We equip haptics laboratories, one customer at a time. For these we need a tendon-driven exoskeleton for the right index finger, so that a researcher can feel forces from a virtual or remote scene.

1. It bends and straightens the finger and presses on the fingertip along the finger, all under control.
2. Moment at the knuckle: up to 0.3 N m. Push along the finger: up to 20 N. Such cues are brief; between them it holds a steady 4 N on each tendon.
3. It follows slow exploring movements, from straight to fully bent in 6 s.
4. It leaves the knuckle free to at least 70° and the other two joints to 55°.
5. The finger is about 20, 18 and 17 mm across its three segments, and one set must take 1 mm more or less. The joints are 43 and 25 mm apart, with 27 mm from the last joint to the tip.
6. Worn mass is at most 40 g, without the cables to the desk. Nothing sits above the wrist. Straps apart, the part on the hand stays within 85 mm across, 65 mm along and 30 mm above the skin.
7. The customer's controller stays on the desk, a metre away. It has up to four channels at 4.5 V, each with a six-way keyed plug of 1.25 mm pitch: two motor wires, 3 V, ground and two position signals.
8. It survives a 50 N knock from the thumb side and a 20 N press from above.
9. It is used indoors, dry, against bare skin.
10. With the power off, the wearer can get free with the other hand.
11. A worn motor can be changed on site with hand tools, keeping the part that carries it.
12. We need ten sets a year. This is a premium instrument: low weight and good feel come before price.
13. The maker is a small instrument workshop with lathe, mill, laser cutter, desktop printers and an electronics bench. It buys in sheet metal, castings, mouldings, powder printing, circuit boards and catalogue parts.

# The design

**What the finger asks of the line**

I start with the number of motors. One motor with both tendons on one drum could bend and straighten the finger, but it could never pull both lines at once, and that is what presses on the fingertip. Four motors would allow more control of single joints. A 6 mm gear motor weighs about 6 g, though, and two more would take a device of about 36 g to 48 g, over the limit. So there are two motors and two tendons: one winds in while the other pays out to turn the finger, and both wind in to push. The wearer's own joints are the hinges.

The upper tendon runs through eyes standing 22 and 19 mm above the finger's axis. With the knuckle slightly bent, its lever there is about 26 mm, so 0.3 N m needs 300 / 26 = 11.5 N at the finger. I estimate that the eyes pass on 88% of the upper pull and 69% of the lower. The upper eyes lie beyond the knuckle, so the moment still takes 11.5 N, and the push takes 20 / (0.88 + 0.69) = 12.7 N on each line.

The motor is a bought coreless unit, 6 mm in diameter, with a 256:1 planetary gearhead and an encoder. It is rated at 25 N mm. On a 3 mm barrel with 0.45 mm line the winding radius is 1.725 mm, which gives 25 / 1.725 = 14.5 N. A 6 mm barrel would give only 7.8 N, and a gearhead with one 4:1 stage less about 4 N. The price is speed: 78 rpm is 14 mm/s of line. A full bend takes about 64 mm of the upper line, so 4.5 s unloaded.

The line is braided polyethylene that breaks at 300 N, some twenty times the pull. It lies in one layer on the spool, so the radius and the force stay constant.

**Getting the second line past the knuckle**

Motors on the forearm are ruled out, so both lie on the back of the hand. I lay them across it. Their spools then face the finger and the lines leave straight forward; lengthwise, each line would need another turn. The spools are staggered 7 mm along their axes, so the lower line passes beside the upper spool.

The upper line goes once right round a 9 mm acetal pulley and then through the upper eyes. The full turn keeps it on the pulley when it is slack. The pulley is 5.7 mm wide in a 6 mm fork, and the 0.3 mm left is too narrow for the line.

Past 70° of bend the upper line comes down on the knuckle, where it could chafe or cut bare skin. So a guard lies between the two: a springy tongue, 11 mm wide and 0.8 mm thick, on ring A's upper lug. Seen from the finger, the line in a fist touches down as far as 42° behind the top of the knuckle, or 12.5 × 0.73 = 9 mm; the guard reaches 12 mm past it. The guard is pressed on by hand: its hole grips the lug at front and back, and is eased with a file if the print comes out tight. The line in the eye above keeps it from coming off.

The lower line is harder. Under the knuckle it would have a good bending lever, but it would lie in the palm and be pinched as the hand closes. I take it down the thumb side instead, through a side wall on the base to the underside of ring A. The cost is that it passes above the knuckle's axis until about 43° of bend, and before that it cannot bend the knuckle. This must change, as named below.

Four ceramic eyelets keep the lower line off the nylon on its way to the cap: one in the side wall, two on ring A and one on ring B. Each tendon ends in a loop through two ears of the fingertip cap. The fork is a buried splice without a knot, and ring B's eyelet has a 1.6 mm bore so that the splice and both legs can enter it.

**One light body on the hand**

The base carries everything that doesn't move with the finger. At ten a year no mould pays. Milled in aluminium, the same shape would weigh about 2.7 times its 8.4 g and break the mass limit. It is printed in PA12 powder with its plate level, so that the tendons pull along the layers. The 4 mm plate is a 0.9 mm deck on a rim and ribs of 0.8 to 1 mm. Two feet take a 12 mm palm band, and a third, set back under a tongue, takes a 10 mm wrist band so that the pull doesn't tip the base forward. A heel inside the side wall braces its prong against knocks, and rests on the hand.

The motors are smooth steel tubes, and both must come out again, so neither is glued. The upper one lies in two saddles under cable ties. Drawn to 30 N, the ties should hold about 100 N mm against a peak of 35. The lower one lies between two pairs of ears, each closed by an M3 screw. At about 40 N on each side, with friction of 0.2, the clamps hold 4 × 40 × 3 × 0.2 = 96 N mm. Its bed and clamps are reamed in line to 6.02 mm, so that the print's scatter doesn't enter the grip. How much creep takes from ties and clamps is to be tested.

Rings A and B, the guard and the cap are printed in PA12 too, and the guard is vapour-smoothed. The rings have bores of 24 and 21 mm and are split on the thumb side, where an M3 screw sets the fit over foam liners of 3 and 2 mm. They taper from 10.5 mm wide on the finger's back to 4 mm in its crease. The cap has a slit on each side and two foam pads.

**Wires**

An adapter board joins each motor's flex lead to a six-way ribbon. It measures 28 by 40.5 mm. Behind the 28 mm plate, even turned crosswise, it would bring the length from the side wall's tip to 12 + 28 + 28 = 68 mm and break the limit, so it lies over the motors, on the clamp ears and two posts. The ribbon sockets hang under its rear half, and a cable tie takes the strain off each plug.

**Assembly and service**

Inserts, eyelets and foam go in first, then the pulley and its pin. Each spool is bonded to its shaft. The lower motor slides in from the thumb side and is clamped; the upper one drops in and is tied. The board follows. The base is strapped on, then the rings, guard and cap, and the tendons are threaded and spliced last, on the finger. To change a motor I take off the board and untie its tendon, then cut two ties or loosen two screws. The new motor comes with its spool.

**Against the brief**

Two changes named here are not yet in the model: it still has the shorter side wall with its eyelet high up, and open spools.

- Bending, straightening and pressing: missed in part. The lower line can't bend the knuckle below 43°, and its lever on the end joint fades to about 1 mm at 70°. Before release the side wall's eyelet must move down until the lower line passes more than 5 mm below the knuckle's axis even on a straight finger, as the push needs. That is 25 mm or more, past the wall's present end and close over the thumb, whose room there is to be checked. The cues end with the knuckle at 50 to 70°, by when the upper line comes to press on it through the guard; from there the spools only follow the finger.
- Knuckle moment, 0.3 N m: met only when straightening, up to about 35°. It falls to about 0.19 N m at 65°. In bending it is missed, because the lower line's lever stays at a few millimetres. The full moment there needs 300 / 14.5 = 21 mm, down in the palm. Would the buyer take less: in bending only 14.5 × 5 = 73 N mm, or 0.07 N m, on a straight finger with the lowered eyelet, in straightening 0.19 N m at 65°, and cues that end at 50 to 70°?
- Push, 20 N: missed while the knuckle is bent less than 40°. There the push also lifts the knuckle, so on a straight finger the controller limits the spools to 16 N together, about 12.5 N at the tip. From 40° until the cues end they give 29 N, about 23 N at the tip with the outer joints as drawn; bent further, they get less, which is to be worked out and tested. With 12.7 N on each line the upper one alone lifts a straight finger with 12.7 × 28.7 = 364 N mm, so the lowered line must take off 64, on a lever of 64 / 12.7 = 5 mm. That leaves no margin, and the sharper turn at the eyelet costs some pull, so the eyelet must go lower still, by what that loss asks, and the push on a straight finger is to be tested too.
- Steady 4 N: met at the overhung spools, where the gearhead bearings bear 5 N for good; past the eyes the lower line keeps only 5 × 0.69 = 3.5 N. For 4 N there, the bearings must be shown to bear 4 / 0.69 = 5.8 N. Motor warmth is to be tested.
- Full bend in 6 s: 4.5 s unloaded; to be tested under load. A faster finger leaves the line slack, and nothing keeps it on the spools, so each needs a close cover before release.
- Free bend: met, with 80° at the knuckle before ring A presses on the palm band, and 63° and 70° beyond.
- Fit: met on paper, with 17 to 21, 16 to 19.5 and 16 to 18 mm. In a full cue the lower line twists ring A, which may shift; its grip against that twist must be worked out.
- Mass: not shown yet. I estimate 31 g, or about 36 g with board, connectors and bands; the longer side wall and the spool covers must fit in the 4 g left.
- Size: met as drawn, at about 75 mm across, 54 mm along and 26 mm high at the sockets, with the flex leads looping just above. The side wall, some 15 mm deeper for the lowered eyelet and leaning on at 20°, may reach 75 + 15 × tan 20° = 80 mm of the 85, to be checked. Nothing but the ribbons goes above the wrist band.
- Controller, plugs and 4.5 V: met, with two six-way keyed plugs of 1.25 mm pitch, wired as asked, on metre-long ribbons.
- Knock, 50 N: to be tested on the deepened side wall, where it has a longer arm.
- Press, 20 N: on the board's rear edge, which stands out furthest, it gives 20 × 17.9 / 2.7 = 133 MPa across the screw hole, and about twice that at the hole's edge, still within FR4's 345 MPa; to be tested.
- Dry indoor use on skin: met on paper up to 80° at the knuckle, since past 70° the upper line lies on the guard, which reaches 12 mm back where 9 are needed. Whether it stays put in a fist is to be tested. Past 80° the lower line may touch the skin, and its way there must be worked out. The edges of base, rings and guard that meet the skin are rounded, and there are no seals.
- Getting free: met for the drives, since opening the bands slackens both tendons; pulling off the tightened rings by hand is to be tested.
- Motor change: met, with screwdriver, hex key and cutters; the base stays.
- Ten a year: met, with spools and pulleys turned, foam cut and the rest bought in.
- Feel: not shown; the drag on a free finger is to be measured.
- Price: not costed.

design.py (build123d, millimetres) builds the pieces and their assembly, and ends with product, the parts list, where each made piece names the folder of its shop programs. Its other words: bodies: what moves as one, the first standing still; joins: how the copies of a body hold; joints: a tree, each at 0 in the pose drawn; holds_by: the pair that keeps a setting, or hand, or load; flexible: thin and springy; couples: gears, screws, belts and cables; cables: drawn only; order: each copy with the way it comes from, and how far; show: about six seconds of the product at work; stands: false if it is held, hung or bolted down; mounted: what a wall, door or bench holds; in_place: wound, tied or threaded where it sits; carries: the load of its use; yearly: how many are made in a year; spec: the ratings, loads, sizes and flows of such a product; drives: what moves each axis; tools: tool points with their payload; unit: two parts of one bought reducer or screw. Part 1 of 2:

FILE: design.py
import functools
import itertools
import math

from build123d import *


# The base's origin is the front corner of its plate's top face, on the little finger's side.
# X runs toward the thumb, Y toward the wrist.
PLATE_Z = 125  # the wearer holds the hand above the desk
PLATE_W, PLATE_D, PLATE_T, PLATE_R = 65.5, 28, 4, 5.5
TAB_X, TAB_OUT, TAB_R = 49, 6, 3
DECK_T, RIB_T = 0.9, 0.8  # the plate is a deck on a rim and ribs
FOOT_W, FOOT_Z, SOLE_T, FOOT_WALL, FOOT_FLARE = 12, -11, 1, 1, 1.5
FOOT_XS, PALM_BAND_Y = (10.5, 40.5), 10
REAR_FOOT_X, WRIST_BAND_Y = 32, 31  # the wrist band's own foot, under a tongue of the plate, keeps the base from tipping forward
PALM_BAND_W, WRIST_BAND_W, BAND_T = 12, 10, 1.2
BAND_SLOT_PLAY, SKIN_R = 1, 0.7  # edges that meet the skin are rounded

# Side wall: it hangs straight down to its knee, and leans outward from there
WALL_T, WALL_TURN, WALL_KNEE, WALL_KNEE_R, WALL_LEAN, WALL_BACK, WALL_EDGE = 2.2, 22, 9, 15, 20, 30, 1
WALL_PRONG = [(4.5, 2.5), (5.5, 7.5), (8, 10.5), (11.5, 13), (13, 17), (10.5, 22.5), (6.5, 27), (1.5, 28.5), (-6.5, 25), (-11.5, 22.5)]  # forward, down
FLARE_FRONT, FLARE_DEEP, FLARE_OUT, FLARE_T, FLARE_BLEND = 11.5, 20.5, 7.5, 1.2, 1.5
GUSSET_R, GUSSET_W, GUSSET_DEEP, GUSSET_BACK = 7, 5.5, 13, 4
# A heel runs from the nearer foot down the inside of the wall. It braces the prong, and its sole lies on the hand under the tendons' pull
HEEL_T, HEEL_H, HEEL_R, HEEL_TURN, HEEL_ROOT, HEEL_SOLE_W = 3.2, 8, 6, 8, 8, 6.5
HEEL_SOLE = [(14, -16.2), (17, -19.8), (18.3, -24)]  # distance from the foot's edge, z

# Actuators: the place of each gearhead's front face
ACTUATOR_A, ACTUATOR_B = (53.5, 8, 6), (60.5, 19.5, 3.4)
ACTUATOR_D, GEARHEAD_L, MOTOR_L, ENCODER_L = 6, 29, 15, 4
ACTUATOR_L = GEARHEAD_L + MOTOR_L + ENCODER_L
NOSE_D, NOSE_L = 4.5, 0.8
SHAFT_D, SHAFT_FLAT, SHAFT_L, SHAFT_SHOULDER = 1.5, 1.3, 7.3, 1.3
TERMINAL_D, TERMINAL_L, TERMINAL_PITCH = 0.8, 3, 3.5
STAGES, STAGE_RATIO, MOTOR_RPM, RATED_NM, PEAK_NM = 4, 4, 20000, 0.025, 0.035
GEAR_RATIO = STAGE_RATIO ** STAGES
RING_GEAR_D, GEAR_D, GEAR_W, CARRIER_D, CARRIER_T, STAGE_PITCH = 5, 1.3, 2.2, 4.6, 1.3, 4.2
CAN_BORE, CAN_END, MAGNET_D, COIL_D, COIL_T, ROTOR_SHAFT_D, CODE_WHEEL_D = 5.2, 1.2, 3.8, 4.9, 0.4, 0.8, 4.4
STAGE_ZS = [0.5 - GEARHEAD_L + k * STAGE_PITCH for k in range(STAGES)]

SADDLE_XS, SADDLE_L, SADDLE_W, SADDLE_H, SADDLE_FOOT = (18.5, 36.5), 8.5, 7, 4.6, 1.3
TUNNEL_W, TUNNEL_H = 3, 2
# Two cable ties, drawn to 30 N, hold actuator A in its saddles against 100 N mm, three times its peak; they are cut to change it
TIE_W, TIE_T, TIE_HEAD = 2.5, 1, (4.7, 3.6, 4)
# Each gearhead lies dry in a bed close behind its spool, which takes the tendon's pull, and each actuator is set against a stop
BED_XS, BED_WALL, BED_PLAY, STOP_T, STOP_H = [(50, ACTUATOR_A[0]), (50, 54)], 1.8, 0.1, 0.9, 1.2
CLAMP_XS, CLAMP_Z, EAR_W, CLAMP_EAR_T, CLAMP_GAP = (27, 45), 9, 6.5, 2.5, 5.3
CLAMP_REACH = CLAMP_GAP / 2 + CLAMP_EAR_T
# The bed and both clamps of actuator B are reamed in line, and it slides in and out through them
SEAT_D, SEAT_LEAD, SEAT_L = ACTUATOR_D + 0.02, 0.3, BED_XS[1][1] - CLAMP_XS[0] + EAR_W / 2
M3, M3_CLEAR, NUT_AF, NUT_T = 3, 3.4, 5.5, 1.5
LEDGE_H, LEDGE_PLAY = 1.5, 0.1  # a ledge under each nut keeps it from turning
CLAMP_SCREW_L, RING_SCREW_L = 12, 16
INSERT_L, INSERT_OVER = 4, 1  # heat-set nuts in the rings' lower ears

IDLER = (57, 0, 5)
# The upper tendon goes once right round the idler, so that it stays on when slack. The hollow groove keeps the turn in the middle,
# and the pulley fills its fork to less than the line's thickness.
IDLER_D, IDLER_W, IDLER_BORE, GROOVE_R, GROOVE_DEPTH = 9, 5.7, 2.1, 3, 1.2
LUG_GAP, LUG_T, LUG_W, LUG_FOOT = 6, 3, 6.5, 1.5
PIN_D, PIN_L, PIN_SEAT, PIN_STOP_D, KNOCK_OUT_D = 2, 12, 2.05, 4, 1.2  # the pin goes in dry up to a stop, takes a drop of glue at its outer end, and can be knocked out

SPOOL_L, FLANGE_D, FLANGE_T, BARREL_D = 6, 5.4, 0.8, 3
ANCHOR_D, ANCHOR_R, EDGE = 0.6, 1.9, 0.15  # the tendon's anchor hole
SPOOL_BORE, KEY_D = 1.55, 0.8  # epoxy bonds the bore, and sets as a key on the shaft's flat and in a cross hole
TENDON_D, WIND_PITCH = 0.45, 0.5
WIND_R = (BARREL_D + TENDON_D) / 2
IDLER_R = IDLER_D / 2 - GROOVE_DEPTH + TENDON_D / 2
TENDON_N = 1000 * RATED_NM / WIND_R  # 14.5 N at each spool; as drawn, the eyes pass on 88 % of the upper pull and 69 % of the lower
KNOCK_N, PRESS_N = 50, 20  # on the side wall's prong, and on the board's free edge
FINGER_NM = 0.3
UPPER_FORK_H, LOWER_FORK_H = 14, 10  # from the middle between the cap's ears to each tendon's fork

# Ceramic eyelets keep the lower tendon off the nylon, and off the skin until ring A meets the palm: in the side wall's edge, ahead of spool B,
# on the rear edge of ring A's band, and in both lower eyes. Each has the place of its flange and the way that this looks
EYELET_D, EYELET_L, EYELET_BORE, EYELET_FLANGE_D, EYELET_FLANGE_T = 2.5, 2.5, 1, 3.2, 0.5
WIDE_EYELET_D, WIDE_EYELET_L, WIDE_EYELET_BORE, WIDE_FLANGE_D = 3.5, 4, 1.6, 4.4  # ring B's lets the splice and both its legs through
GLUE_PLAY, EYELET_BOSS_D = 0.1, 4.6
EYELET_SEAT = EYELET_D + 2 * GLUE_PLAY
WALL_EYE, WAY_W = ((66.5, -6, -10), (0, -7, -4)), 1.4
SIDE_EYE, SIDE_LUG_L = ((12.1, 5.6, -7.4), (5, 6, 5)), 4.5

# Rings: the axis is Y, the split is on the thumb's side
RING_WALL, RING_TOP_W, RING_BOTTOM_W = 1.8, 10.5, 4
RING_GAP, RING_EAR_T, RING_EAR_W = 7, 4, 6.6
RING_SLOT = 1.6  # the upper ear's hole is drawn out inward, so that the screw can lean as the ring shuts
EYE_D, EYE_LUG_W, EYE_LUG_L, EYE_BLEND, WAIST_R, LOWER_LUG_W = 2, 7, 7.5, 1.5, 8, 6
EYE_MOUTH_R, LUG_WALL = 0.5, 1  # the upper lugs are hollow from inside
RING_A = dict(bore=24, upper_eye=22, lower_eye=15.5, screw=16, split=1, neck=EYE_LUG_W)  # a straight lug, so that the guard drops over it
RING_B = dict(bore=21, upper_eye=19, lower_eye=15, screw=15.5, split=2, neck=EYE_LUG_W)
LOWER_EYE = ((0, RING_BOTTOM_W / 2, -RING_A["lower_eye"]), (0, 1, 0))
FORK_EYE = ((0, -RING_BOTTOM_W / 2, -RING_B["lower_eye"]), (0, -1, 0))
# Foam liners: with the screws they take fingers of 17 to 21 and 16 to 19.5 mm (DIN 33402-2); larger fingers take thinner foam
LINER_A_T, LINER_B_T, LINER_SWEEP, GLUE_T = 3, 2, 315, 0.02
# Guard: a springy, vapour-smoothed tongue on ring A's upper lug keeps the upper tendon off the knuckle's skin in a fist
GUARD_T, GUARD_W, GUARD_R, GUARD_FRONT, GUARD_PAST = 0.8, 11, 3, 2, 12  # it reaches so far past the knuckle's axis
GUARD_PLAY = 0.2  # on either side of the lug; at front and back the hole grips it

# Cap: the origin is the centre of its dome, the mouth looks along +Y
CAP_D, CAP_BORE, CAP_WALL, CAP_SKIRT, CAP_LEAD = 24, 21, 1, 7, 0.5
CAP_SLIT_W, CAP_SLIT_L, CAP_SLIT_END = 7, 10, 1.6
CAP_ROOT_WALL, CAP_ROOT_TURN = 2.2, 30  # the tendons bend the cap's halves about the slits' roots, where a flat inside the dome thickens the wall
CAP_EAR_D, CAP_EAR_T, CAP_HOLE_D, CAP_BAR_Z = 5, 3.5, 1.5, 15
CAP_UPPER_EAR, CAP_LOWER_EAR, CAP_LOWER_SET = (7.5, 16.5), (10, -17), 3.5
CAP_PAD_T, CAP_PAD_L, CAP_PAD_SWEEP = 3, 9, 140  # two foam pads leave 15 mm, and grip fingertips of 16 to 18; larger ones take thinner foam
CAP_PAD_Y = CAP_SKIRT - CAP_LEAD - CAP_PAD_L
CAP_TRAVEL = 1.5  # into the finger's pulp

# Board: the origin is its underside's corner nearest to the base's origin
BOARD_AT, BOARD_L, BOARD_W, BOARD_T, BOARD_R = (25.5, 2), 28, 40.5, 0.8, 1
BOARD_Z = CLAMP_Z + EAR_W / 2
POSTS, POST_D, PILOT_D, PILOT_DEPTH = [(39, 25.2), (51, 13.8)], 4.4, 1.6, 6  # it lies on the four clamp ears, screwed to two posts as high as they
BOARD_SCREW_D, BOARD_SCREW_L, BOARD_HOLE_D = 2.2, 4.5, 2.5
BOARD_HOLES = [(x - BOARD_AT[0], y - BOARD_AT[1]) for x, y in POSTS]
FLEX_SOCKET_X, RIBBON_Y, RIBBONS_APART = 4.6, 27, 12
FLEX_SOCKETS = [(FLEX_SOCKET_X, y - BOARD_AT[1]) for _, y, _ in (ACTUATOR_A, ACTUATOR_B)]  # each in line with its actuator
RIBBON_SOCKETS = [(BOARD_L / 2 + side * RIBBONS_APART / 2, RIBBON_Y) for side in (1, -1)]  # side by side under the rear half
FLEX_SOCKET, FLEX_WAYS, FLEX_PITCH = (7.1, 5.6, 2), 8, 0.5
RIBBON_SOCKET, WAYS, RIBBON_PITCH, RIBBON_WIRE = (9.25, 5.5, 3.5), 6, 1.25, 1.1
PLUG, PLUG_GRIP = (8.2, 4, 2.5), 0.04
RELIEF_Y, RELIEF_SPAN = 37.5, RIBBONS_APART - TIE_T  # a cable tie grips each ribbon under the board; the two share the middle hole
RELIEF_HOLES = [(BOARD_L / 2 + side * (RIBBONS_APART + RELIEF_SPAN) / 2, RELIEF_Y, 3 if side else 3.5) for side in (-1, 0, 1)]  # x, y, diameter
DESK_XS, DESK_Y = (-22, -32), 150  # the ribbons are a metre long, and end here with their far plugs

KNUCKLE, FINGER_YAW, FINGER_ROLL = (50, -19.5, -27.5), 6.5, 11.5
PHALANGES, BENDS = (43, 25, 19), (13, 19, 29)  # to the next joint, or to the centre of the fingertip
FINGER_DS, JOINT_RADII = (20, 18.2, 16.8), (11.5, 10, 8.5)  # a finger of middle size
RING_A_AT, RING_B_AT = 27, 12
CAP_AT = PHALANGES[2] + FINGER_DS[2] / 2 - (CAP_D / 2 - CAP_WALL)  # the fingertip touches the dome
# The knuckle bends to a right angle, the last 10 degrees with ring A pressing the palm band into the flesh. The middle joint bends
# until the rings' lower eyes nearly meet, and the end joint until the cap's lower ears have come up to ring B.
FULL_BENDS = (90, 63, 70)
SPARE_LINE = 2  # each spool runs on so far at both ends: for the push along the finger, and for the way round the knuckle in a fist
PALM = [  # y, from x, to x, from z, to z, fullness
    (-29, -2, 34, -34, -25, 2.2), (-26, -11, 44, -40, -20, 2.5), (-19, -15, 53, -47, -16.5, 2.8), (-10, -16, 62, -52, -13.5, 3),
    (0, -15, 65, -54, -11.2, 3.5), (13, -14, 60.5, -55, -10.8, 3.9), (27, -13, 57, -56, -10.8, 3.9), (43, -12, 56, -57, -11, 3.3),
    (59, -10, 57, -57, -10, 2.8), (75, -8, 57.5, -56, -6, 2.4), (91, -8, 57, -55, 1, 2.2), (107, -7, 56, -52, 7, 2.1),
    (120, -5, 53, -49, 7.5, 2), (130, 1, 47, -43, 2, 2), (136, 10, 38, -34, -7, 2), (138.5, 20, 28, -24.5, -16.5, 2)]
DIGITS = {  # x, y, z, radius
    "thumb": [(30, 91, -35, 12), (41, 63, -41, 17), (54, 34, -50, 16.5), (68, 8, -57, 14.5), (76, -25, -56, 12), (78, -49, -55, 10.5), (77, -63, -59, 8.5), (77, -67, -63, 7)],
    "web": [(38, 35, -39, 12), (48, 19, -42, 13), (52, 9, -46, 12.5), (49, 2, -50, 11)],
    "middle": [(27, 9, -31, 13), (27, -25, -29, 12), (26, -47, -32, 10), (25, -63, -39, 9), (24, -76, -54, 8.5), (24, -83, -68, 8), (24, -85, -79, 7.3)],
    "ring": [(9, 11, -32, 13), (7, -23, -31, 11.5), (6, -45, -33, 9.5), (5, -63, -39, 8.5), (5, -77, -54, 8), (5, -83, -69, 7.5), (5, -84, -82, 7)],
    "little": [(0, 17, -35, 11), (-7, -15, -34, 10), (-10, -37, -37, 8.5), (-11, -52, -43, 7.5), (-11, -64, -52, 7), (-11, -72, -61, 6), (-12, -75, -67, 5.5)]}
# Each band runs level through its feet, then on the skin past these places
PALM_BAND_RUN = [(55, 11, -15), (61, 11, -22), (63, 8, -30), (65, 1, -38), (61, -6, -45), (52, -10, -52), (41, -6, -57), (26, -1, -56), (10, 3, -55), (-3, 7, -55), (-12, 10, -51), (-15, 11, -43), (-15, 11, -28), (-8, 10, -15)]
WRIST_BAND_RUN = [(46, 35, -13), (53, 45, -18), (56, 62, -24), (57, 82, -31), (53, 98, -40), (35, 103, -52), (11, 91, -54), (-6, 71, -43), (-10, 53, -29), (-2, 39, -16), (12, 32, -11)]

UP = (Align.CENTER, Align.CENTER, Align.MIN)
DOWN = (Align.CENTER, Align.CENTER, Align.MAX)


def post(width, height):
    """An upright with a round top, whose centre stands at that height."""
    with BuildSketch(mode=Mode.PRIVATE) as outline:
        Rectangle(width, height, align=(Align.CENTER, Align.MIN))
        with Locations((0, height)):
            Circle(width / 2)
    return outline.sketch


def facing(at, toward):
    return Location(Plane(at, z_dir=toward))


# The side wall's outer face, with X forward and Y down, and the section at its rear end, with X outward and Y up
WALL_FACE = Plane(Pos(PLATE_W, 0, 0) * Rot(0, 0, WALL_TURN - 90) * Rot(-90, 0, 0))
WALL_END = Plane(WALL_FACE.from_local_coords((-WALL_BACK, 0, 0)), WALL_FACE.z_dir, WALL_FACE.x_dir)


def on_wall(down, inward=0):
    """A point of the wall's section on its leaning part, that far under the outer face."""
    lean = math.radians(WALL_LEAN)
    return (down - WALL_KNEE) * math.tan(lean) - inward / math.cos(lean), -down


def wall_x(y, out):
    """Where a line of the wall, that far outside its top, crosses a section of the base."""
    turn = math.radians(WALL_TURN)
    return PLATE_W - y * math.tan(turn) + out / math.cos(turn)


def side_wall():
    deep = max(down for _, down in WALL_PRONG) + 1
    with BuildPart(mode=Mode.PRIVATE) as wall:
        with BuildSketch(WALL_END):
            with BuildLine():
                inner_knee = WALL_KNEE + WALL_T * math.tan(math.radians(WALL_LEAN / 2))
                FilletPolyline((0, 1), (0, -WALL_KNEE), on_wall(deep), radius=WALL_KNEE_R)
                FilletPolyline((-WALL_T, 1), on_wall(inner_knee, WALL_T), on_wall(deep, WALL_T), radius=WALL_KNEE_R + WALL_T)
                Line((0, 1), (-WALL_T, 1))
                Line(on_wall(deep), on_wall(deep, WALL_T))
            make_face()
        extrude(amount=2 * WALL_BACK)
        with BuildSketch(WALL_FACE):
            with BuildLine():
                Spline(*WALL_PRONG)
                Polyline(WALL_PRONG[-1], (-FLARE_FRONT - FLARE_T, FLARE_DEEP), (-WALL_BACK, FLARE_DEEP), (-WALL_BACK, 0), (WALL_PRONG[0][0] - WALL_PRONG[0][1], 0), WALL_PRONG[0])
            make_face()
        extrude(amount=deep, both=True, mode=Mode.INTERSECT)
        fillet(wall.edges().filter_by(GeomType.BSPLINE).filter_by_position(Axis.Z, -deep, -WALL_KNEE), SKIN_R)
        with BuildSketch(WALL_END):  # bevel along the top
            Polygon((-WALL_EDGE, 0), (0, -1.5 * WALL_EDGE), (0, 0), align=None)
        extrude(amount=2 * WALL_BACK, mode=Mode.SUBTRACT)
        with BuildSketch(WALL_END):  # the flare over the root of the thumb, rounded in front
            lip = (FLARE_OUT, -FLARE_DEEP)
            Polygon(on_wall(WALL_KNEE), on_wall(WALL_KNEE, 0.8 * WALL_T), on_wall(FLARE_DEEP, 0.8 * WALL_T), lip, align=None)
        flare = extrude(amount=WALL_BACK - FLARE_FRONT, mode=Mode.PRIVATE)
        slope = (Vector(on_wall(WALL_KNEE)) + Vector(lip)) / 2
        add(flare.fillet(FLARE_BLEND, flare.edges().sort_by_distance(WALL_END.offset(WALL_BACK - FLARE_FRONT).from_local_coords(slope))[:1]))
        with BuildSketch(WALL_END):  # its inside follows the outside
            Polygon(on_wall(WALL_KNEE, WALL_T + 0.3), on_wall(FLARE_DEEP, WALL_T + 0.3), (FLARE_OUT - 1.2 * FLARE_T, -FLARE_DEEP), align=None)
        extrude(amount=WALL_BACK - FLARE_FRONT - FLARE_T, mode=Mode.SUBTRACT)
    return wall.part


def actuator_room(at):
    with BuildPart(mode=Mode.PRIVATE) as room:
        with Locations(facing(at, (-1, 0, 0))):
            Cylinder(ACTUATOR_D / 2, ACTUATOR_L, align=UP)
    return room.part


def make_base():
    foot_half = (PALM_BAND_W + BAND_SLOT_PLAY) / 2 + FOOT_WALL
    with BuildPart() as base:
        # plate, with the tab for the idler and the tongue for the wrist band
        with BuildSketch() as plan:
            front, rear = (wall_x(y, -WALL_EDGE) for y in (-TAB_OUT, PLATE_D))
            Polygon((0, 0), (TAB_X, 0), (TAB_X, -TAB_OUT), (front, -TAB_OUT), (rear, PLATE_D), (0, PLATE_D), align=None)
            fillet(plan.vertices().group_by(Axis.X)[0], PLATE_R)
            fillet([v for v in plan.vertices() if v.Y < -1 or abs(v.X - TAB_X) < 0.01], TAB_R)
            with Locations((REAR_FOOT_X, WRIST_BAND_Y)):
                Rectangle(FOOT_W, WRIST_BAND_W + BAND_SLOT_PLAY + 2 * FOOT_WALL)
        extrude(amount=-PLATE_T)
        within_plan = extrude(plan.sketch, GUSSET_DEEP, both=True, mode=Mode.PRIVATE)
        with BuildSketch(Plane.XY.offset(-DECK_T)):  # pockets, with ribs under the clamps and in line with the feet
            offset(plan.sketch, -RIB_T)
            with Locations(*((x, 0) for x in CLAMP_XS)):
                Rectangle(RIB_T, 2 * PLATE_D, mode=Mode.SUBTRACT)
            with Locations((0, PALM_BAND_Y + foot_half - FOOT_WALL / 2)):
                Rectangle(2 * PLATE_W, FOOT_WALL, mode=Mode.SUBTRACT)
        extrude(amount=-PLATE_T, mode=Mode.SUBTRACT)

        # side wall, with its gusset under the tab and its heel
        add(side_wall())
        with BuildSketch(WALL_END.offset(WALL_BACK - GUSSET_BACK)) as arch:
            corner = on_wall(PLATE_T, WALL_T)
            Polygon(corner, on_wall(GUSSET_DEEP, WALL_T), (-WALL_T / 2, -WALL_KNEE), (-WALL_T / 2, -DECK_T), (corner[0] - GUSSET_W, -DECK_T), (corner[0] - GUSSET_W, -PLATE_T), align=None)
            fillet(arch.vertices().sort_by_distance(corner)[0], GUSSET_R)
        add(extrude(amount=GUSSET_BACK + TAB_OUT, mode=Mode.PRIVATE) & within_plan)
        foot_edge, heel_y = FOOT_XS[1] + FOOT_W / 2, PALM_BAND_Y - foot_half
        heel_back = Plane(Pos(foot_edge, heel_y, 0) * Rot(0, 0, -HEEL_TURN) * Rot(90, 0, 0)).offset(-HEEL_T)
        with BuildSketch(heel_back) as heel:
            with BuildLine():
                sole = ThreePointArc(*HEEL_SOLE)
                (leg, _), _, (_, toe) = HEEL_SOLE
                in_wall = [(wall_x(heel_y, on_wall(down, WALL_T / 3)[0]) - foot_edge, -down) for down in (-toe, WALL_KNEE)]
                Polyline(sole @ 1, *in_wall, (in_wall[1][0] - WALL_EDGE, -DECK_T), (-HEEL_ROOT, -DECK_T), (-HEEL_ROOT / 4, -HEEL_H), (leg, -HEEL_H), sole @ 0)
            make_face()
            fillet(heel.vertices().sort_by_distance((leg, -HEEL_H))[0], HEEL_R)
        extrude(amount=HEEL_T)
        with BuildSketch(heel_back.offset(-SKIN_R)):
            SlotArc(sole, 2 * SKIN_R)
        pad = extrude(amount=HEEL_SOLE_W, mode=Mode.PRIVATE)
        add(pad.fillet(0.8 * SKIN_R, pad.faces().filter_by(GeomType.PLANE).edges()))

        # feet, each with a slot for its band
        for x, y, band in [*((x, PALM_BAND_Y, PALM_BAND_W) for x in FOOT_XS), (REAR_FOOT_X, WRIST_BAND_Y, WRIST_BAND_W)]:
            half = (band + BAND_SLOT_PLAY) / 2 + FOOT_WALL
            with BuildSketch(Plane.YZ.offset(x)):
                with BuildLine():
                    RadiusArc((y - half - FOOT_FLARE, -PLATE_T), (y - half, -PLATE_T - FOOT_FLARE), FOOT_FLARE)
                    Polyline((y - half, -PLATE_T - FOOT_FLARE), (y - half, FOOT_Z), (y + half, FOOT_Z), (y + half, -DECK_T), (y - half, -DECK_T),
                             (y - half, RIB_T - PLATE_T), (y - half - FOOT_FLARE, RIB_T - PLATE_T), (y - half - FOOT_FLARE, -PLATE_T))
                make_face()
                with Locations((y, FOOT_Z + SOLE_T)):
                    RectangleRounded(band + BAND_SLOT_PLAY, -FOOT_Z, 0.4, align=(Align.CENTER, Align.MIN), mode=Mode.SUBTRACT)
            foot = extrude(amount=FOOT_W / 2, both=True, mode=Mode.PRIVATE)
            add(foot.fillet(SKIN_R, foot.faces().sort_by(Axis.Z)[0].edges()))

        # saddles of actuator A, with tunnels for the cable ties
        with BuildSketch(Plane.XZ.offset(-ACTUATOR_A[1])):
            with Locations(*((x, 0) for x in SADDLE_XS)):
                Rectangle(SADDLE_L, SADDLE_H, align=(Align.CENTER, Align.MIN))
                Trapezoid(SADDLE_L + 2 * SADDLE_FOOT, SADDLE_FOOT, 45, align=(Align.CENTER, Align.MIN))
                Rectangle(TUNNEL_W, TUNNEL_H, align=(Align.CENTER, Align.MIN), mode=Mode.SUBTRACT)
        add(extrude(amount=SADDLE_W / 2, both=True, mode=Mode.PRIVATE) - actuator_room(ACTUATOR_A))

        # clamps of actuator B: two ears on a cradle
        with Locations(*((x, ACTUATOR_B[1], 0) for x in CLAMP_XS)):
            Box(EAR_W, CLAMP_GAP, ACTUATOR_B[2], align=UP)
        for side in (-1, 1):
            with BuildSketch(Plane.XZ.offset(-ACTUATOR_B[1] - side * (CLAMP_GAP + CLAMP_EAR_T) / 2)):
                with Locations(*((x, 0) for x in CLAMP_XS)):
                    add(post(EAR_W, CLAMP_Z))
                with Locations(*((x, CLAMP_Z) for x in CLAMP_XS)):
                    Circle(M3_CLEAR / 2, mode=Mode.SUBTRACT)
            extrude(amount=CLAMP_EAR_T / 2, both=True)
        with BuildSketch(*(Plane.YZ.offset(x) for x in CLAMP_XS)):  # ledges under the nuts
            with Locations((ACTUATOR_B[1] - CLAMP_REACH, CLAMP_Z - NUT_AF / 2 - LEDGE_PLAY)):
                Polygon((0, 0), (-NUT_T, 0), (-NUT_T, -LEDGE_H / 2), (0, -LEDGE_H), align=None)
        extrude(amount=NUT_AF / 2, both=True)

        # beds and stops of both actuators
        for (_, y, z), (start, end), bore in zip((ACTUATOR_A, ACTUATOR_B), BED_XS, (ACTUATOR_D + BED_PLAY, SEAT_D)):
            with BuildSketch(Plane.YZ.offset(start)):
                with Locations((y, z)):
                    Rectangle(ACTUATOR_D + 2 * BED_WALL, z, align=(Align.CENTER, Align.MAX))
                    Circle(bore / 2, mode=Mode.SUBTRACT)
            extrude(amount=end - start)
        with BuildSketch(Plane.YZ.offset(ACTUATOR_A[0])):  # A stops with its gearhead's face
            with Locations((ACTUATOR_A[1], 0)):
                Rectangle(ACTUATOR_D, ACTUATOR_A[2] - STOP_H, align=(Align.CENTER, Align.MIN))
            with Locations(ACTUATOR_A[1:]):
                Circle(NOSE_D / 2 + BED_PLAY, mode=Mode.SUBTRACT)
        extrude(amount=STOP_T)
        with Locations((ACTUATOR_B[0] - ACTUATOR_L, ACTUATOR_B[1], 0)):  # B stops with its back
            Box(STOP_T, NOSE_D, ACTUATOR_B[2] - STOP_H, align=(Align.MAX, Align.CENTER, Align.MIN))
        seats = [facing((x, *ACTUATOR_B[1:]), (1, 0, 0)) for x in (BED_XS[1][1], *(x + EAR_W / 2 for x in CLAMP_XS))]
        with Locations(seats[0]):  # B's three seats, each with its lead-in
            Cylinder(SEAT_D / 2, SEAT_L, align=DOWN, mode=Mode.SUBTRACT)
        with Locations(*seats):
            Cone(SEAT_D / 2, SEAT_D / 2 + SEAT_LEAD, SEAT_LEAD, align=DOWN, mode=Mode.SUBTRACT)

        # lugs of the idler
        for side in (-1, 1):
            x = IDLER[0] + side * (LUG_GAP + LUG_T) / 2
            with BuildSketch(Plane.YZ.offset(x)):
                add(post(LUG_W, IDLER[2]))
            extrude(amount=LUG_T / 2, both=True)
            with BuildSketch(Plane.XY):
                with Locations((x + side * LUG_FOOT / 2, IDLER[1])):
                    Rectangle(LUG_T + LUG_FOOT, LUG_W + 2 * LUG_FOOT)
            with BuildSketch(Plane.XY.offset(LUG_FOOT)):
                with Locations((x, IDLER[1])):
                    Rectangle(LUG_T, LUG_W)
            add(loft(ruled=True, mode=Mode.PRIVATE) & within_plan)
        with Locations(facing((IDLER[0] - PIN_L / 2, *IDLER[1:]), (1, 0, 0))):
            Cylinder(PIN_STOP_D / 2, STOP_T, align=DOWN)
            Cylinder(KNOCK_OUT_D / 2, STOP_T, align=DOWN, mode=Mode.SUBTRACT)
            Cylinder(PIN_SEAT / 2, PIN_L, align=UP, mode=Mode.SUBTRACT)

        with Locations(*((x, y, BOARD_Z) for x, y in POSTS)):  # posts of the board
            Cylinder(POST_D / 2, BOARD_Z, align=DOWN)
            Hole(PILOT_D / 2, PILOT_DEPTH)

        wall_eye = Plane(WALL_EYE[0], (1, 0, 0), WALL_EYE[1])
        with Locations(wall_eye):  # seat of the eyelet, and the room to put it in
            Cylinder(EYELET_BOSS_D / 2, EYELET_L, align=DOWN)
            Cylinder(EYELET_SEAT / 2, EYELET_L, align=DOWN, mode=Mode.SUBTRACT)
            Cylinder(EYELET_FLANGE_D / 2 + GLUE_PLAY, 4 * EYELET_L, align=UP, mode=Mode.SUBTRACT)
        with BuildSketch(wall_eye.offset(-EYELET_L)):  # a groove in the wall leads the tendon to it
            with Locations((WAY_W, 0)):
                SlotCenterToCenter(2 * WAY_W, WAY_W)
        extrude(amount=-4 * EYELET_L, mode=Mode.SUBTRACT)
    return base.part


def ring_width(bore, z):
    """Wide on the finger's back and narrow in its crease."""
    return RING_BOTTOM_W + (RING_TOP_W - RING_BOTTOM_W) * (z / (bore + 2 * RING_WALL) + 0.5)


def taper(bore):
    """The ring seen from the side, with its lower lug."""
    outer = bore / 2 + RING_WALL
    with BuildSketch(mode=Mode.PRIVATE) as outline:
        Polygon((RING_TOP_W / 2, outer), (-RING_TOP_W / 2, outer), (-RING_BOTTOM_W / 2, -outer), (-RING_BOTTOM_W / 2, -bore),
                (RING_BOTTOM_W / 2, -bore), (RING_BOTTOM_W / 2, -outer), align=None)
    return outline.sketch


def eye_hole(length, mouth_r):
    """A tendon's hole along Y, flared at both ends."""
    with BuildPart(mode=Mode.PRIVATE) as hole:
        with BuildSketch() as section:
            Rectangle(EYE_D / 2 + mouth_r, length, align=(Align.MIN, Align.CENTER))
            with Locations((EYE_D / 2, 0)):
                RectangleRounded(3 * mouth_r, length, mouth_r, align=(Align.MIN, Align.CENTER), mode=Mode.SUBTRACT)
        revolve(section.sketch, Axis.Y)
    return hole.part


def ring(bore, upper_eye, lower_eye, screw, split, neck):
    """A split band with a lug for each tendon."""
    outer = bore / 2 + RING_WALL
    with BuildPart(mode=Mode.PRIVATE) as part:
        with BuildSketch(Plane.XZ):
            Circle(outer)
            add(post(LOWER_LUG_W, lower_eye), rotation=180)
            Circle(bore / 2, mode=Mode.SUBTRACT)
        extrude(amount=RING_TOP_W, both=True)
        with BuildSketch(Plane.YZ):
            add(taper(bore))
        extrude(amount=outer + 1, both=True, mode=Mode.INTERSECT)
        fillet(part.faces().sort_by_distance((0, 0, 0))[0].edges(), SKIN_R)
        with BuildSketch(Plane.XZ) as lug:
            Circle(outer - 0.1)
            Rectangle(neck, upper_eye, align=(Align.CENTER, Align.MIN))
            with Locations((0, upper_eye)):
                Circle(EYE_LUG_W / 2)
            if neck < EYE_LUG_W:
                fillet([v for v in lug.vertices() if outer < v.Y < upper_eye - 0.1], WAIST_R)
            fillet([v for v in lug.vertices() if 0 < v.Y < outer], EYE_BLEND)
            Rectangle(2 * EYE_LUG_W, 2 * upper_eye, align=(Align.CENTER, Align.MIN), mode=Mode.INTERSECT)
            Circle(bore / 2 + SKIN_R, mode=Mode.SUBTRACT)
        extrude(amount=EYE_LUG_L / 2, both=True)
        with BuildSketch(Plane.XY.offset(split)):  # both ears
            add(post(RING_EAR_W, screw), rotation=-90)
        ears = extrude(amount=RING_GAP / 2 + RING_EAR_T, both=True, mode=Mode.PRIVATE)
        add(ears - Cylinder(bore / 2 + 1.2 * SKIN_R, RING_TOP_W, rotation=(90, 0, 0), mode=Mode.PRIVATE))
        with Locations((0, 0, split)):
            Box(2 * screw, 2 * RING_TOP_W, RING_GAP, align=(Align.MIN, Align.CENTER, Align.CENTER), mode=Mode.SUBTRACT)
        with BuildSketch():
            RectangleRounded(neck - 2 * LUG_WALL, EYE_LUG_L - 2 * LUG_WALL, LUG_WALL)
        extrude(amount=upper_eye - EYE_D / 2 - LUG_WALL, mode=Mode.SUBTRACT)
        with BuildSketch(Plane.XY.offset(split)):
            with Locations((screw - RING_SLOT / 2, 0)):
                SlotCenterToCenter(RING_SLOT, M3_CLEAR)
        extrude(amount=outer, mode=Mode.SUBTRACT)
        with Locations((screw, 0, split - RING_GAP / 2 - RING_EAR_T)):
            Cylinder((M3 + INSERT_OVER) / 2, INSERT_L, align=UP, mode=Mode.SUBTRACT)
        with Locations((0, 0, upper_eye)):
            add(eye_hole(EYE_LUG_L, EYE_MOUTH_R), mode=Mode.SUBTRACT)
    return part.part


def make_ring_a():
    side_eye = Plane(SIDE_EYE[0], Vector(0, 1, 0).cross(Vector(SIDE_EYE[1])), SIDE_EYE[1])
    with BuildPart() as part:
        add(ring(**RING_A))
        with BuildSketch(side_eye):  # the lug under the lower ear, on the band's rear edge
            with Locations((0, -SIDE_LUG_L)):
                add(post(EYELET_BOSS_D, SIDE_LUG_L))
        lug = extrude(amount=-EYELET_L, mode=Mode.PRIVATE)
        add(lug - Cylinder(RING_A["bore"] / 2 + GLUE_PLAY, RING_EAR_W, rotation=(90, 0, 0), mode=Mode.PRIVATE))
        with Locations((RING_A["screw"], 0, RING_A["split"] - RING_GAP / 2 - RING_EAR_T)):  # the nut's seat and its way in stay clear of the lug
            Cylinder((M3 + INSERT_OVER) / 2, INSERT_L, align=UP, mode=Mode.SUBTRACT)
            Cylinder(M3 / 2 + INSERT_OVER, INSERT_L, align=DOWN, mode=Mode.SUBTRACT)
        with Locations(side_eye, facing(*LOWER_EYE)):  # seats of the eyelets
            Cylinder(EYELET_SEAT / 2, EYELET_L, align=DOWN, mode=Mode.SUBTRACT)
        with Locations(facing(*LOWER_EYE) * Pos(0, 0, -EYELET_L)):  # the lower eye opens out ahead of its eyelet
            Cone(EYELET_SEAT / 2 + EYE_MOUTH_R, EYELET_SEAT / 2, RING_BOTTOM_W - EYELET_L, align=DOWN, mode=Mode.SUBTRACT)
    return part.part


def make_ring_b():
    with BuildPart() as part:
        add(ring(**RING_B))
        with Locations(facing(*FORK_EYE)):  # seat of the wide eyelet
            Hole(WIDE_EYELET_D / 2 + GLUE_PLAY, RING_BOTTOM_W)
    return part.part


def make_knuckle_guard():
    """It lies on ring A's back, with the lug through its hole; the origin is the ring's."""
    front = EYE_LUG_L / 2 + GUARD_FRONT
    with BuildPart() as guard:
        with BuildSketch(Plane.XY.offset(RING_A["bore"] / 2 + RING_WALL)):
            with Locations((0, -front)):
                RectangleRounded(GUARD_W, front + RING_A_AT + GUARD_PAST, GUARD_R, align=(Align.CENTER, Align.MIN))
            RectangleRounded(EYE_LUG_W + 2 * GUARD_PLAY, EYE_LUG_L, GUARD_PLAY, mode=Mode.SUBTRACT)
        extrude(amount=GUARD_T)
        fillet(guard.faces().filter_by(Axis.Z).edges(), GUARD_T / 4)
    return guard.part


def rolled_strip(bore, thickness, start, sweep):
    """The section of foam that lines a bore over that angle."""
    with BuildSketch(mode=Mode.PRIVATE) as section:
        with BuildLine():
            outside, inside = (CenterArc((0, 0), bore / 2 - GLUE_T - depth, start, sweep) for depth in (0, thickness))
            for end in (0, 1):
                Line(outside @ end, inside @ end)
        make_face()
    return section.sketch


def liner_start(size):
    """The liner's ends lie on either side of the ring's split."""
    return math.degrees(math.asin(2 * size["split"] / size["bore"])) + (360 - LINER_SWEEP) / 2


def liner(size, thickness):
    """At its free thickness; the finger squeezes it by a third."""
    with BuildPart() as strip:
        with BuildSketch(Plane.XZ):
            add(rolled_strip(size["bore"], thickness, liner_start(size), LINER_SWEEP))
        extrude(amount=RING_TOP_W, both=True)
        with BuildSketch(Plane.YZ):
            add(taper(size["bore"]))
        extrude(amount=size["bore"], both=True, mode=Mode.INTERSECT)
    return strip.part


def make_liner_a():
    return liner(RING_A, LINER_A_T)


def make_liner_b():
    return liner(RING_B, LINER_B_T)


def cap_room():
    """Room for the fingertip and the pads, with a lead-in, and a flat at the root of each slit."""
    dome = CAP_D / 2 - CAP_WALL
    with BuildPart(mode=Mode.PRIVATE) as room:
        with BuildSketch():
            with BuildLine():
                floor = CenterArc((0, 0), dome, -90, math.degrees(math.asin(CAP_BORE / 2 / dome)))
                Polyline(floor @ 1, (CAP_BORE / 2, CAP_SKIRT - CAP_LEAD), (CAP_BORE / 2 + CAP_LEAD, CAP_SKIRT), (0, CAP_SKIRT), (0, -dome))
            make_face()
        revolve(axis=Axis.Y)
        for turn in (-CAP_ROOT_TURN, 180 + CAP_ROOT_TURN):
            split(bisect_by=Plane.YZ.rotated((0, 0, turn)).offset(CAP_D / 2 - CAP_ROOT_WALL), keep=Keep.BOTTOM)
    return room.part


def make_cap():
    r = CAP_D / 2
    with BuildPart() as cap:
        with BuildSketch():
            with BuildLine():
                CenterArc((0, 0), r, -90, 90)
                Polyline((r, 0), (r, CAP_SKIRT), (0, CAP_SKIRT), (0, -r))
            make_face()
        revolve(axis=Axis.Y)
        with BuildSketch(Plane.XZ.offset(-CAP_SKIRT)) as bar:  # crossbar, with an ear at each end
            Rectangle(2 * CAP_UPPER_EAR[0], CAP_BAR_Z, align=(Align.CENTER, Align.MIN))
            for side in (-1, 1):
                add(post(CAP_EAR_D, math.hypot(*CAP_UPPER_EAR)), rotation=side * math.degrees(math.atan2(*CAP_UPPER_EAR)))
            fillet([v for v in bar.vertices() if abs(v.Y - CAP_BAR_Z) < 0.01], EYE_BLEND)
        extrude(amount=CAP_EAR_T)
        with BuildSketch(Plane.XZ.offset(CAP_LOWER_SET - CAP_SKIRT)):
            for side in (-1, 1):
                add(post(CAP_EAR_D, math.hypot(*CAP_LOWER_EAR)), rotation=side * math.degrees(math.atan2(*CAP_LOWER_EAR)))
        extrude(amount=CAP_EAR_T)
        add(cap_room(), mode=Mode.SUBTRACT)
        with BuildSketch(Plane.YZ):  # a slit on each side lets it spring over the finger
            root = CAP_SKIRT - CAP_SLIT_L
            Polygon((CAP_SKIRT, CAP_SLIT_W / 2), (root, CAP_SLIT_END / 2), (root, -CAP_SLIT_END / 2), (CAP_SKIRT, -CAP_SLIT_W / 2), align=None)
            with Locations((root, 0)):
                Circle(CAP_SLIT_END / 2)
        extrude(amount=CAP_D, both=True, mode=Mode.SUBTRACT)
        with BuildSketch(Plane.XZ.offset(-CAP_SKIRT)):
            with Locations(*((side * x, z) for x, z in (CAP_UPPER_EAR, CAP_LOWER_EAR) for side in (-1, 1))):
                Circle(CAP_HOLE_D / 2)
        extrude(amount=CAP_SKIRT, mode=Mode.SUBTRACT)
    return cap.part


def make_cap_pad():
    """At its free thickness, on the nail's side; the finger squeezes it by a third."""
    with BuildPart() as pad:
        with BuildSketch(Plane.XZ):
            add(rolled_strip(CAP_BORE, CAP_PAD_T, 90 - CAP_PAD_SWEEP / 2, CAP_PAD_SWEEP))
        extrude(amount=-CAP_PAD_L)
    return pad.part


def make_spool():
    with BuildPart() as spool:
        Cylinder(FLANGE_D / 2, SPOOL_L, align=UP)
        chamfer(spool.edges().filter_by(GeomType.CIRCLE), EDGE)
        with BuildSketch(Plane.XY.offset(FLANGE_T)):
            Circle(FLANGE_D)
            Circle(BARREL_D / 2, mode=Mode.SUBTRACT)
        extrude(amount=SPOOL_L - 2 * FLANGE_T, mode=Mode.SUBTRACT)
        Hole(SPOOL_BORE / 2)
        with Locations(facing((0, 0, SPOOL_L / 2), (-1, 0, 0))):  # over the shaft's flat
            Cylinder(KEY_D / 2, BARREL_D, align=UP, mode=Mode.SUBTRACT)
        with Locations((0, -ANCHOR_R, SPOOL_L)):  # the tendon is knotted behind this hole
            Hole(ANCHOR_D / 2, FLANGE_T)
    return spool.part


def make_idler():
    with BuildPart() as idler:
        Cylinder(IDLER_D / 2, IDLER_W)
        Hole(IDLER_BORE / 2)  # runs dry on the pin
        chamfer(idler.edges().filter_by(GeomType.CIRCLE), EDGE)
        Torus(IDLER_D / 2 - GROOVE_DEPTH + GROOVE_R, GROOVE_R, mode=Mode.SUBTRACT)
    return idler.part


def make_board():
    with BuildPart() as board:
        with BuildSketch():
            RectangleRounded(BOARD_L, BOARD_W, BOARD_R, align=(Align.MIN, Align.MIN))
            with Locations(*BOARD_HOLES):
                Circle(BOARD_HOLE_D / 2, mode=Mode.SUBTRACT)
            for x, y, d in RELIEF_HOLES:
                with Locations((x, y)):
                    Circle(d / 2, mode=Mode.SUBTRACT)
        extrude(amount=BOARD_T)
    return board.part


# Bought parts


def make_gearhead():
    """The housing is the ring gear of all four stages; its nose holds the output bearings."""
    with BuildPart() as gearhead:
        Cylinder(ACTUATOR_D / 2, GEARHEAD_L, align=DOWN)
        chamfer(gearhead.edges().sort_by(Axis.Z)[-1], 0.3)
        Cylinder(NOSE_D / 2, NOSE_L, align=UP)
        Hole(SHAFT_D / 2 + 0.02)
        with Locations((0, 0, -GEARHEAD_L)):
            Cylinder(RING_GEAR_D / 2, STAGES * STAGE_PITCH, align=UP, mode=Mode.SUBTRACT)
    return gearhead.part


def carrier(hub_d, hub_end):
    with BuildPart() as stage:
        with PolarLocations(RING_GEAR_D / 3, 3):
            Cylinder(GEAR_D / 2, GEAR_W, align=UP)
            Cylinder(GEAR_D / 5, GEAR_W + CARRIER_T, align=UP)
        with Locations((0, 0, GEAR_W + 0.2)):
            Cylinder(CARRIER_D / 2, CARRIER_T, align=UP)
            Cylinder(hub_d / 2, hub_end - GEAR_W - 0.2, align=UP)
    return stage.part


def make_planet_stage():
    return carrier(GEAR_D, STAGE_PITCH + GEAR_W - 0.3)


def make_output_shaft():
    with BuildPart() as shaft:
        with Locations((0, 0, STAGE_ZS[-1])):
            add(carrier(SHAFT_D, SHAFT_L - STAGE_ZS[-1]))
        with Locations((SHAFT_D / 2 - SHAFT_FLAT, 0, SHAFT_SHOULDER)):
            Box(SHAFT_D, SHAFT_D, SHAFT_L, align=(Align.MAX, Align.CENTER, Align.MIN), mode=Mode.SUBTRACT)
    return shaft.part


def make_motor():
    """The can of the coreless motor, with the magnet that stands inside the winding."""
    with BuildPart() as motor:
        Cylinder(ACTUATOR_D / 2, MOTOR_L, align=DOWN)
        with Locations((0, 0, -CAN_END)):
            Cylinder(CAN_BORE / 2, MOTOR_L - 2 * CAN_END, align=DOWN, mode=Mode.SUBTRACT)
            Cylinder(MAGNET_D / 2, MOTOR_L - 4 * CAN_END, align=DOWN)
        Hole(ROTOR_SHAFT_D / 2 + 0.02)
    return motor.part


def make_rotor():
    """Winding and shaft, with the pinion in front and the code wheel behind."""
    with BuildPart() as rotor:
        with Locations((0, 0, 1.5 * CAN_END - MOTOR_L)):
            Cylinder(COIL_D / 2, MOTOR_L - 3 * CAN_END, align=UP)
        with Locations((0, 0, 2.5 * CAN_END - MOTOR_L)):
            Cylinder(COIL_D / 2 - COIL_T, MOTOR_L, align=UP, mode=Mode.SUBTRACT)
        with Locations((0, 0, STAGE_ZS[0] + GEARHEAD_L)):
            Cylinder(GEAR_D / 2, GEAR_W, align=UP)
            Cylinder(ROTOR_SHAFT_D / 2, MOTOR_L + ENCODER_L / 2, align=DOWN)
        with Locations((0, 0, -MOTOR_L - 1)):
            Cylinder(CODE_WHEEL_D / 2, COIL_T, align=DOWN)
    return rotor.part


def make_encoder():
    """Cover of the optical encoder, with the motor's two terminals."""
    with BuildPart() as encoder:
        Cylinder(ACTUATOR_D / 2, ENCODER_L, align=DOWN)
        chamfer(encoder.edges().sort_by(Axis.Z)[0], 0.3)
        Cylinder(RING_GEAR_D / 2, ENCODER_L - CAN_END, align=DOWN, mode=Mode.SUBTRACT)
        with Locations(*((side * TERMINAL_PITCH / 2, 0, -ENCODER_L) for side in (-1, 1))):
            Cylinder(TERMINAL_D / 2, TERMINAL_L, align=DOWN)
    return encoder.part


def make_cable_tie():
    """Drawn tight round actuator A and the roof of a saddle's tunnel; the origin is on the actuator's axis."""
    r, floor = ACTUATOR_D / 2, TUNNEL_H - ACTUATOR_A[2]
    with BuildPart() as tie:
        with BuildSketch(Plane.YZ) as loop:
            with BuildLine():
                shoulder = SADDLE_H - ACTUATOR_A[2]
                touch = math.atan2(shoulder, SADDLE_W / 2) + math.acos(r / math.hypot(shoulder, SADDLE_W / 2))
                y, z = r * math.cos(touch), r * math.sin(touch)
                ThreePointArc((y, z), (0, r), (-y, z))
                Polyline((-y, z), (-SADDLE_W / 2, shoulder), (-SADDLE_W / 2, floor), (SADDLE_W / 2, floor), (SADDLE_W / 2, shoulder), (y, z))
            inside = make_face()
            offset(amount=TIE_T)
            add(inside, mode=Mode.SUBTRACT)
        extrude(amount=TIE_W / 2, both=True)
        with Locations((0, SADDLE_W / 2, floor - TIE_T)):
            Box(*TIE_HEAD, align=(Align.CENTER, Align.MIN, Align.MIN))
    return tie.part


def make_ribbon_tie():
    """Over the board, down through two holes and under a ribbon; the origin is on the board's underside."""
    with BuildPart() as tie:
        with BuildSketch(Plane.XZ):
            with Locations((0, (BOARD_T - RIBBON_WIRE) / 2)):
                RectangleRounded(RELIEF_SPAN + TIE_T, BOARD_T + RIBBON_WIRE + 2 * TIE_T, TIE_T)
                Rectangle(RELIEF_SPAN - TIE_T, BOARD_T + RIBBON_WIRE, mode=Mode.SUBTRACT)
        extrude(amount=TIE_W / 2, both=True)
        with Locations((RELIEF_SPAN / 2 - TIE_T / 2, 0, 0)):
            Box(TIE_HEAD[1], TIE_HEAD[0], TIE_HEAD[2], align=(Align.MIN, Align.CENTER, Align.MAX))
    return tie.part


def eyelet(d, length, bore, flange):
    """Polished thread guide, rounded at both mouths; the origin is under its flange."""
    with BuildPart() as guide:
        Cylinder(d / 2, length, align=DOWN)
        Cylinder(flange / 2, EYELET_FLANGE_T, align=UP)
        Hole(bore / 2)
        mouths = guide.edges().filter_by(GeomType.CIRCLE).group_by(SortBy.RADIUS)[0].sort_by(Axis.Z)
        fillet(mouths[-1], (flange - bore) / 2 - 0.1)
        fillet(mouths[0], (d - bore) / 2 - 0.05)
    return guide.part


def make_eyelet():
    return eyelet(EYELET_D, EYELET_L, EYELET_BORE, EYELET_FLANGE_D)


def make_wide_eyelet():
    return eyelet(WIDE_EYELET_D, WIDE_EYELET_L, WIDE_EYELET_BORE, WIDE_FLANGE_D)


def make_ring_nut():
    with BuildPart() as insert:
        Cylinder((M3 + INSERT_OVER) / 2, INSERT_L, align=DOWN)
        Hole(M3 / 2)
    return insert.part


def make_pin():
    with BuildPart() as pin:
        Cylinder(PIN_D / 2, PIN_L, align=UP)
        chamfer(pin.edges().filter_by(GeomType.CIRCLE), 0.2)
    return pin.part


def cap_screw(d, length, head, key):
    """ISO 4762."""
    with BuildPart() as screw:
        Cylinder(head / 2, d, align=UP)
        chamfer(screw.edges().sort_by(Axis.Z)[-1], d / 10)
        Cylinder(d / 2, length, align=DOWN)
        chamfer(screw.edges().sort_by(Axis.Z)[0], 0.12 * d)
        with BuildSketch(Plane.XY.offset(d)):
            RegularPolygon(key / 2, 6, major_radius=False)
        extrude(amount=-0.55 * d, mode=Mode.SUBTRACT)
    return screw.part


def make_clamp_screw():
    return cap_screw(M3, CLAMP_SCREW_L, 5.5, 2.5)


def make_ring_screw():
    return cap_screw(M3, RING_SCREW_L, 5.5, 2.5)


def make_board_screw():
    """Pan head with a cross recess, and a thread that forms its own."""
    d = BOARD_SCREW_D
    with BuildPart() as screw:
        Cylinder(0.95 * d, 0.83 * d, align=UP)
        fillet(screw.edges().sort_by(Axis.Z)[-1], 0.4 * d)
        Cylinder(d / 2, BOARD_SCREW_L - 0.8 * d, align=DOWN)
        with Locations((0, 0, -BOARD_SCREW_L)):
            Cone(0.2, d / 2, 0.8 * d, align=UP)
        with BuildSketch(Plane.XY.offset(0.83 * d)):
            Rectangle(d, 0.2 * d)
            Rectangle(0.2 * d, d)
        extrude(amount=-d / 2, mode=Mode.SUBTRACT)
    return screw.part


def make_nut():
    """ISO 4035."""
    with BuildPart() as nut:
        Cylinder(0.58 * NUT_AF, NUT_T, align=UP)
        chamfer(nut.edges().filter_by(GeomType.CIRCLE), 0.06 * NUT_AF)
        with BuildSketch():
            RegularPolygon(NUT_AF / 2, 6, major_radius=False)
        extrude(amount=NUT_T, mode=Mode.INTERSECT)
        Hole(M3 / 2)
    return nut.part

def make_flex_socket():
    """The mouth looks along -Y."""
    with BuildPart() as socket:
        with Locations((0, 1.2, 0)):
            Box(*FLEX_SOCKET, align=(Align.CENTER, Align.MAX, Align.MIN))
        with Locations((0, -2, FLEX_SOCKET[2] / 2)):
            Box((FLEX_WAYS + 1) * FLEX_PITCH + 0.1, FLEX_SOCKET[1], FLEX_PITCH + 0.1, align=(Align.CENTER, Align.MAX, Align.CENTER), mode=Mode.SUBTRACT)
    return socket.part


def make_ribbon_socket():
    """It hangs under the board; the mouth looks along +Y, and has a keyway."""
    with BuildPart() as socket:
        with Locations((0, -1, 0)):
            Box(*RIBBON_SOCKET, align=(Align.CENTER, Align.MIN, Align.MAX))
        with Locations((0, RIBBON_SOCKET[1] - PLUG[1], -RIBBON_SOCKET[2] / 2)):
            add(make_ribbon_plug(PLUG_GRIP), mode=Mode.SUBTRACT)
    return socket.part


def make_ribbon_plug(narrower=0):
    with BuildPart() as plug:
        Box(PLUG[0] - narrower, *PLUG[1:], align=(Align.CENTER, Align.MIN, Align.CENTER))
        Box(PLUG[0] / 3, PLUG[1], RIBBON_SOCKET[2] / 2, align=(Align.CENTER, Align.MIN, Align.MAX))  # key
    return plug.part


# The wearer's hand


def palm_section(y, x0, x1, z0, z1, fullness):
    bulge = lambda v: math.copysign(abs(v) ** (2 / fullness), v)
    turns = [math.radians(a - 90) for a in range(0, 360, 15)]
    points = [((x0 + x1 + (x1 - x0) * bulge(math.cos(t))) / 2, y, (z0 + z1 + (z1 - z0) * bulge(math.sin(t))) / 2) for t in turns]
    return Wire([Edge.make_spline(points, periodic=True, parameters=list(range(len(points) + 1)))])


@functools.cache
def palm():
    return Solid.make_loft([palm_section(*row) for row in PALM])


def digit(rows):
    """A finger through its rows, with a round tip."""
    line = Edge.make_spline([row[:3] for row in rows])
    marks = [(line.param_at_point(row[:3]) * line.length, row[3]) for row in rows]
    girth, tip = Edge.make_spline(marks, parameters=[at for at, _ in marks]), rows[-1][3]
    places = [(line @ (k / 20), line % (k / 20), girth.position_at(k / 20).Y) for k in range(20)]
    places += [(line @ 1 + line % 1 * tip * math.sin(a), line % 1, tip * math.cos(a)) for a in map(math.radians, (0, 10, 20, 32, 45, 58, 70, 80, 87))]
    return Solid.make_loft([Wire.make_circle(r, Plane(at, way.cross(Vector(1, 0, 0)), way)) for at, way, r in places])


@functools.cache
def make_hand():
    with BuildPart() as hand:
        add(palm())
        for rows in DIGITS.values():
            add(digit(rows))
        with Locations(KNUCKLE):
            Sphere(JOINT_RADII[0])
    return hand.part


def phalanx(rows, root, head):
    """It lies along -Y from its joint: a socket for the ball before it, rows of (distance, radius), and a ball of its own."""
    with BuildPart() as part:
        with BuildSketch():
            with BuildLine():
                Polyline((0, -rows[0][0]), *((r, -at) for at, r in rows))
                RadiusArc((head, -rows[-1][0]), (0, -rows[-1][0] - head), head)
                Line((0, -rows[-1][0] - head), (0, -rows[0][0]))
            make_face()
        revolve(axis=Axis.Y)
        Sphere(root + 0.05, mode=Mode.SUBTRACT)
    return part.part


def make_first_phalanx():
    r = FINGER_DS[0] / 2
    return phalanx([(4, r + 0.5), (RING_A_AT - RING_TOP_W, r), (PHALANGES[0], JOINT_RADII[1])], *JOINT_RADII[:2])


def make_middle_phalanx():
    r = FINGER_DS[1] / 2
    return phalanx([(4, r), (RING_B_AT + RING_TOP_W / 2, r), (PHALANGES[1], JOINT_RADII[2])], *JOINT_RADII[1:])


def make_fingertip():
    r = FINGER_DS[2] / 2
    return phalanx([(3, r - 0.4), (8, r), (PHALANGES[2], r)], JOINT_RADII[2], r)


def skin(near):
    """The place on the hand nearest to a point, and the way out of it."""
    face = min(make_hand().faces(), key=lambda face: face.distance_to(near))
    at = face.closest_points(near)[0]
    return at, face.normal_at(at)


def out_of_hand(place):
    at, outward = skin(place)
    return place if (place - at).dot(outward) > 0 else at


def band(width, y, foot_xs, run):
    level = [(Vector(x, y, FOOT_Z + SOLE_T), Vector(0, 0, 1)) for x in (foot_xs[0] - FOOT_W / 2, *foot_xs, foot_xs[-1] + FOOT_W / 2)]
    points, normals = zip(*level, *map(skin, run))
    ways = [Vector(1, 0, 0) if k < len(level) else points[(k + 1) % len(points)] - points[k - 1] for k in range(len(points))]
    steps = [0, *itertools.accumulate((b - a).length for a, b in zip(points, points[1:] + points[:1]))]
    left, right = ([out_of_hand(p + n.cross(w).normalized() * side * width / 2) for p, n, w in zip(points, normals, ways)] for side in (-1, 1))
    edges = [Edge.make_spline([p + n * lift for p, n in zip(hem, normals)], periodic=True, parameters=steps)
             for hem, lift in ((left, 0), (right, 0), (right, BAND_T), (left, BAND_T))]
    return Solid(Shell([Face.make_surface_from_curves(a, b) for a, b in zip(edges, edges[1:] + edges[:1])])).fix()


def make_palm_band():
    return band(PALM_BAND_W, PALM_BAND_Y, FOOT_XS, PALM_BAND_RUN)


def make_wrist_band():
    return band(WRIST_BAND_W, WRIST_BAND_Y, [REAR_FOOT_X], WRIST_BAND_RUN)


# Places


def phalanges(bends):
    """The three phalanges of the finger with its joints bent so far."""
    first = BASE * Pos(KNUCKLE) * Rot(0, 0, FINGER_YAW) * Rot(0, FINGER_ROLL, 0) * Rot(bends[0], 0, 0)
    middle = first * Pos(0, -PHALANGES[0], 0) * Rot(bends[1], 0, 0)
    return first, middle, middle * Pos(0, -PHALANGES[1], 0) * Rot(bends[2], 0, 0)


def worn(bends):
    """Ring A, ring B and the cap on that finger."""
    return [bone * Pos(0, -along, 0) for bone, along in zip(phalanges(bends), (RING_A_AT, RING_B_AT, CAP_AT))]


BASE = Pos(0, 0, PLATE_Z)
ALONG_X = Rot(0, 90, 0) * Rot(0, 0, 90)
DRIVES = [BASE * Pos(at) * ALONG_X for at in (ACTUATOR_A, ACTUATOR_B)]
SPOOLS = [drive * Pos(0, 0, SHAFT_SHOULDER) for drive in DRIVES]
PULLEY = BASE * Pos(IDLER) * ALONG_X
BOARD = BASE * Pos(*BOARD_AT, BOARD_Z)
FIRST, MIDDLE, TIP = phalanges(BENDS)
*RING_PLACES, CAP = worn(BENDS)
RINGS = list(zip(RING_PLACES, (RING_A, RING_B)))
EYELETS = [BASE * facing(*WALL_EYE), RINGS[0][0] * facing(*SIDE_EYE), RINGS[0][0] * facing(*LOWER_EYE)]
WIDE_EYELET = RINGS[1][0] * facing(*FORK_EYE)
DESK_PLUGS = [Pos(x, DESK_Y, PLUG[2] / 2) * Rot(0, 180, 0) for x in DESK_XS]

if __name__ == "__main__":
    gearhead, motor, shaft, spool, tie = make_gearhead(), make_motor(), make_output_shaft(), make_spool(), make_cable_tie()
    nut, insert, guide, cap_pad = make_nut(), make_ring_nut(), make_eyelet(), make_cap_pad()
    clamp_screw, ring_screw, board_screw = make_clamp_screw(), make_ring_screw(), make_board_screw()
    stage, rotor, encoder, ribbon_tie = make_planet_stage(), make_rotor(), make_encoder(), make_ribbon_tie()
    flex_socket, ribbon_socket, plug = make_flex_socket(), make_ribbon_socket(), make_ribbon_plug()
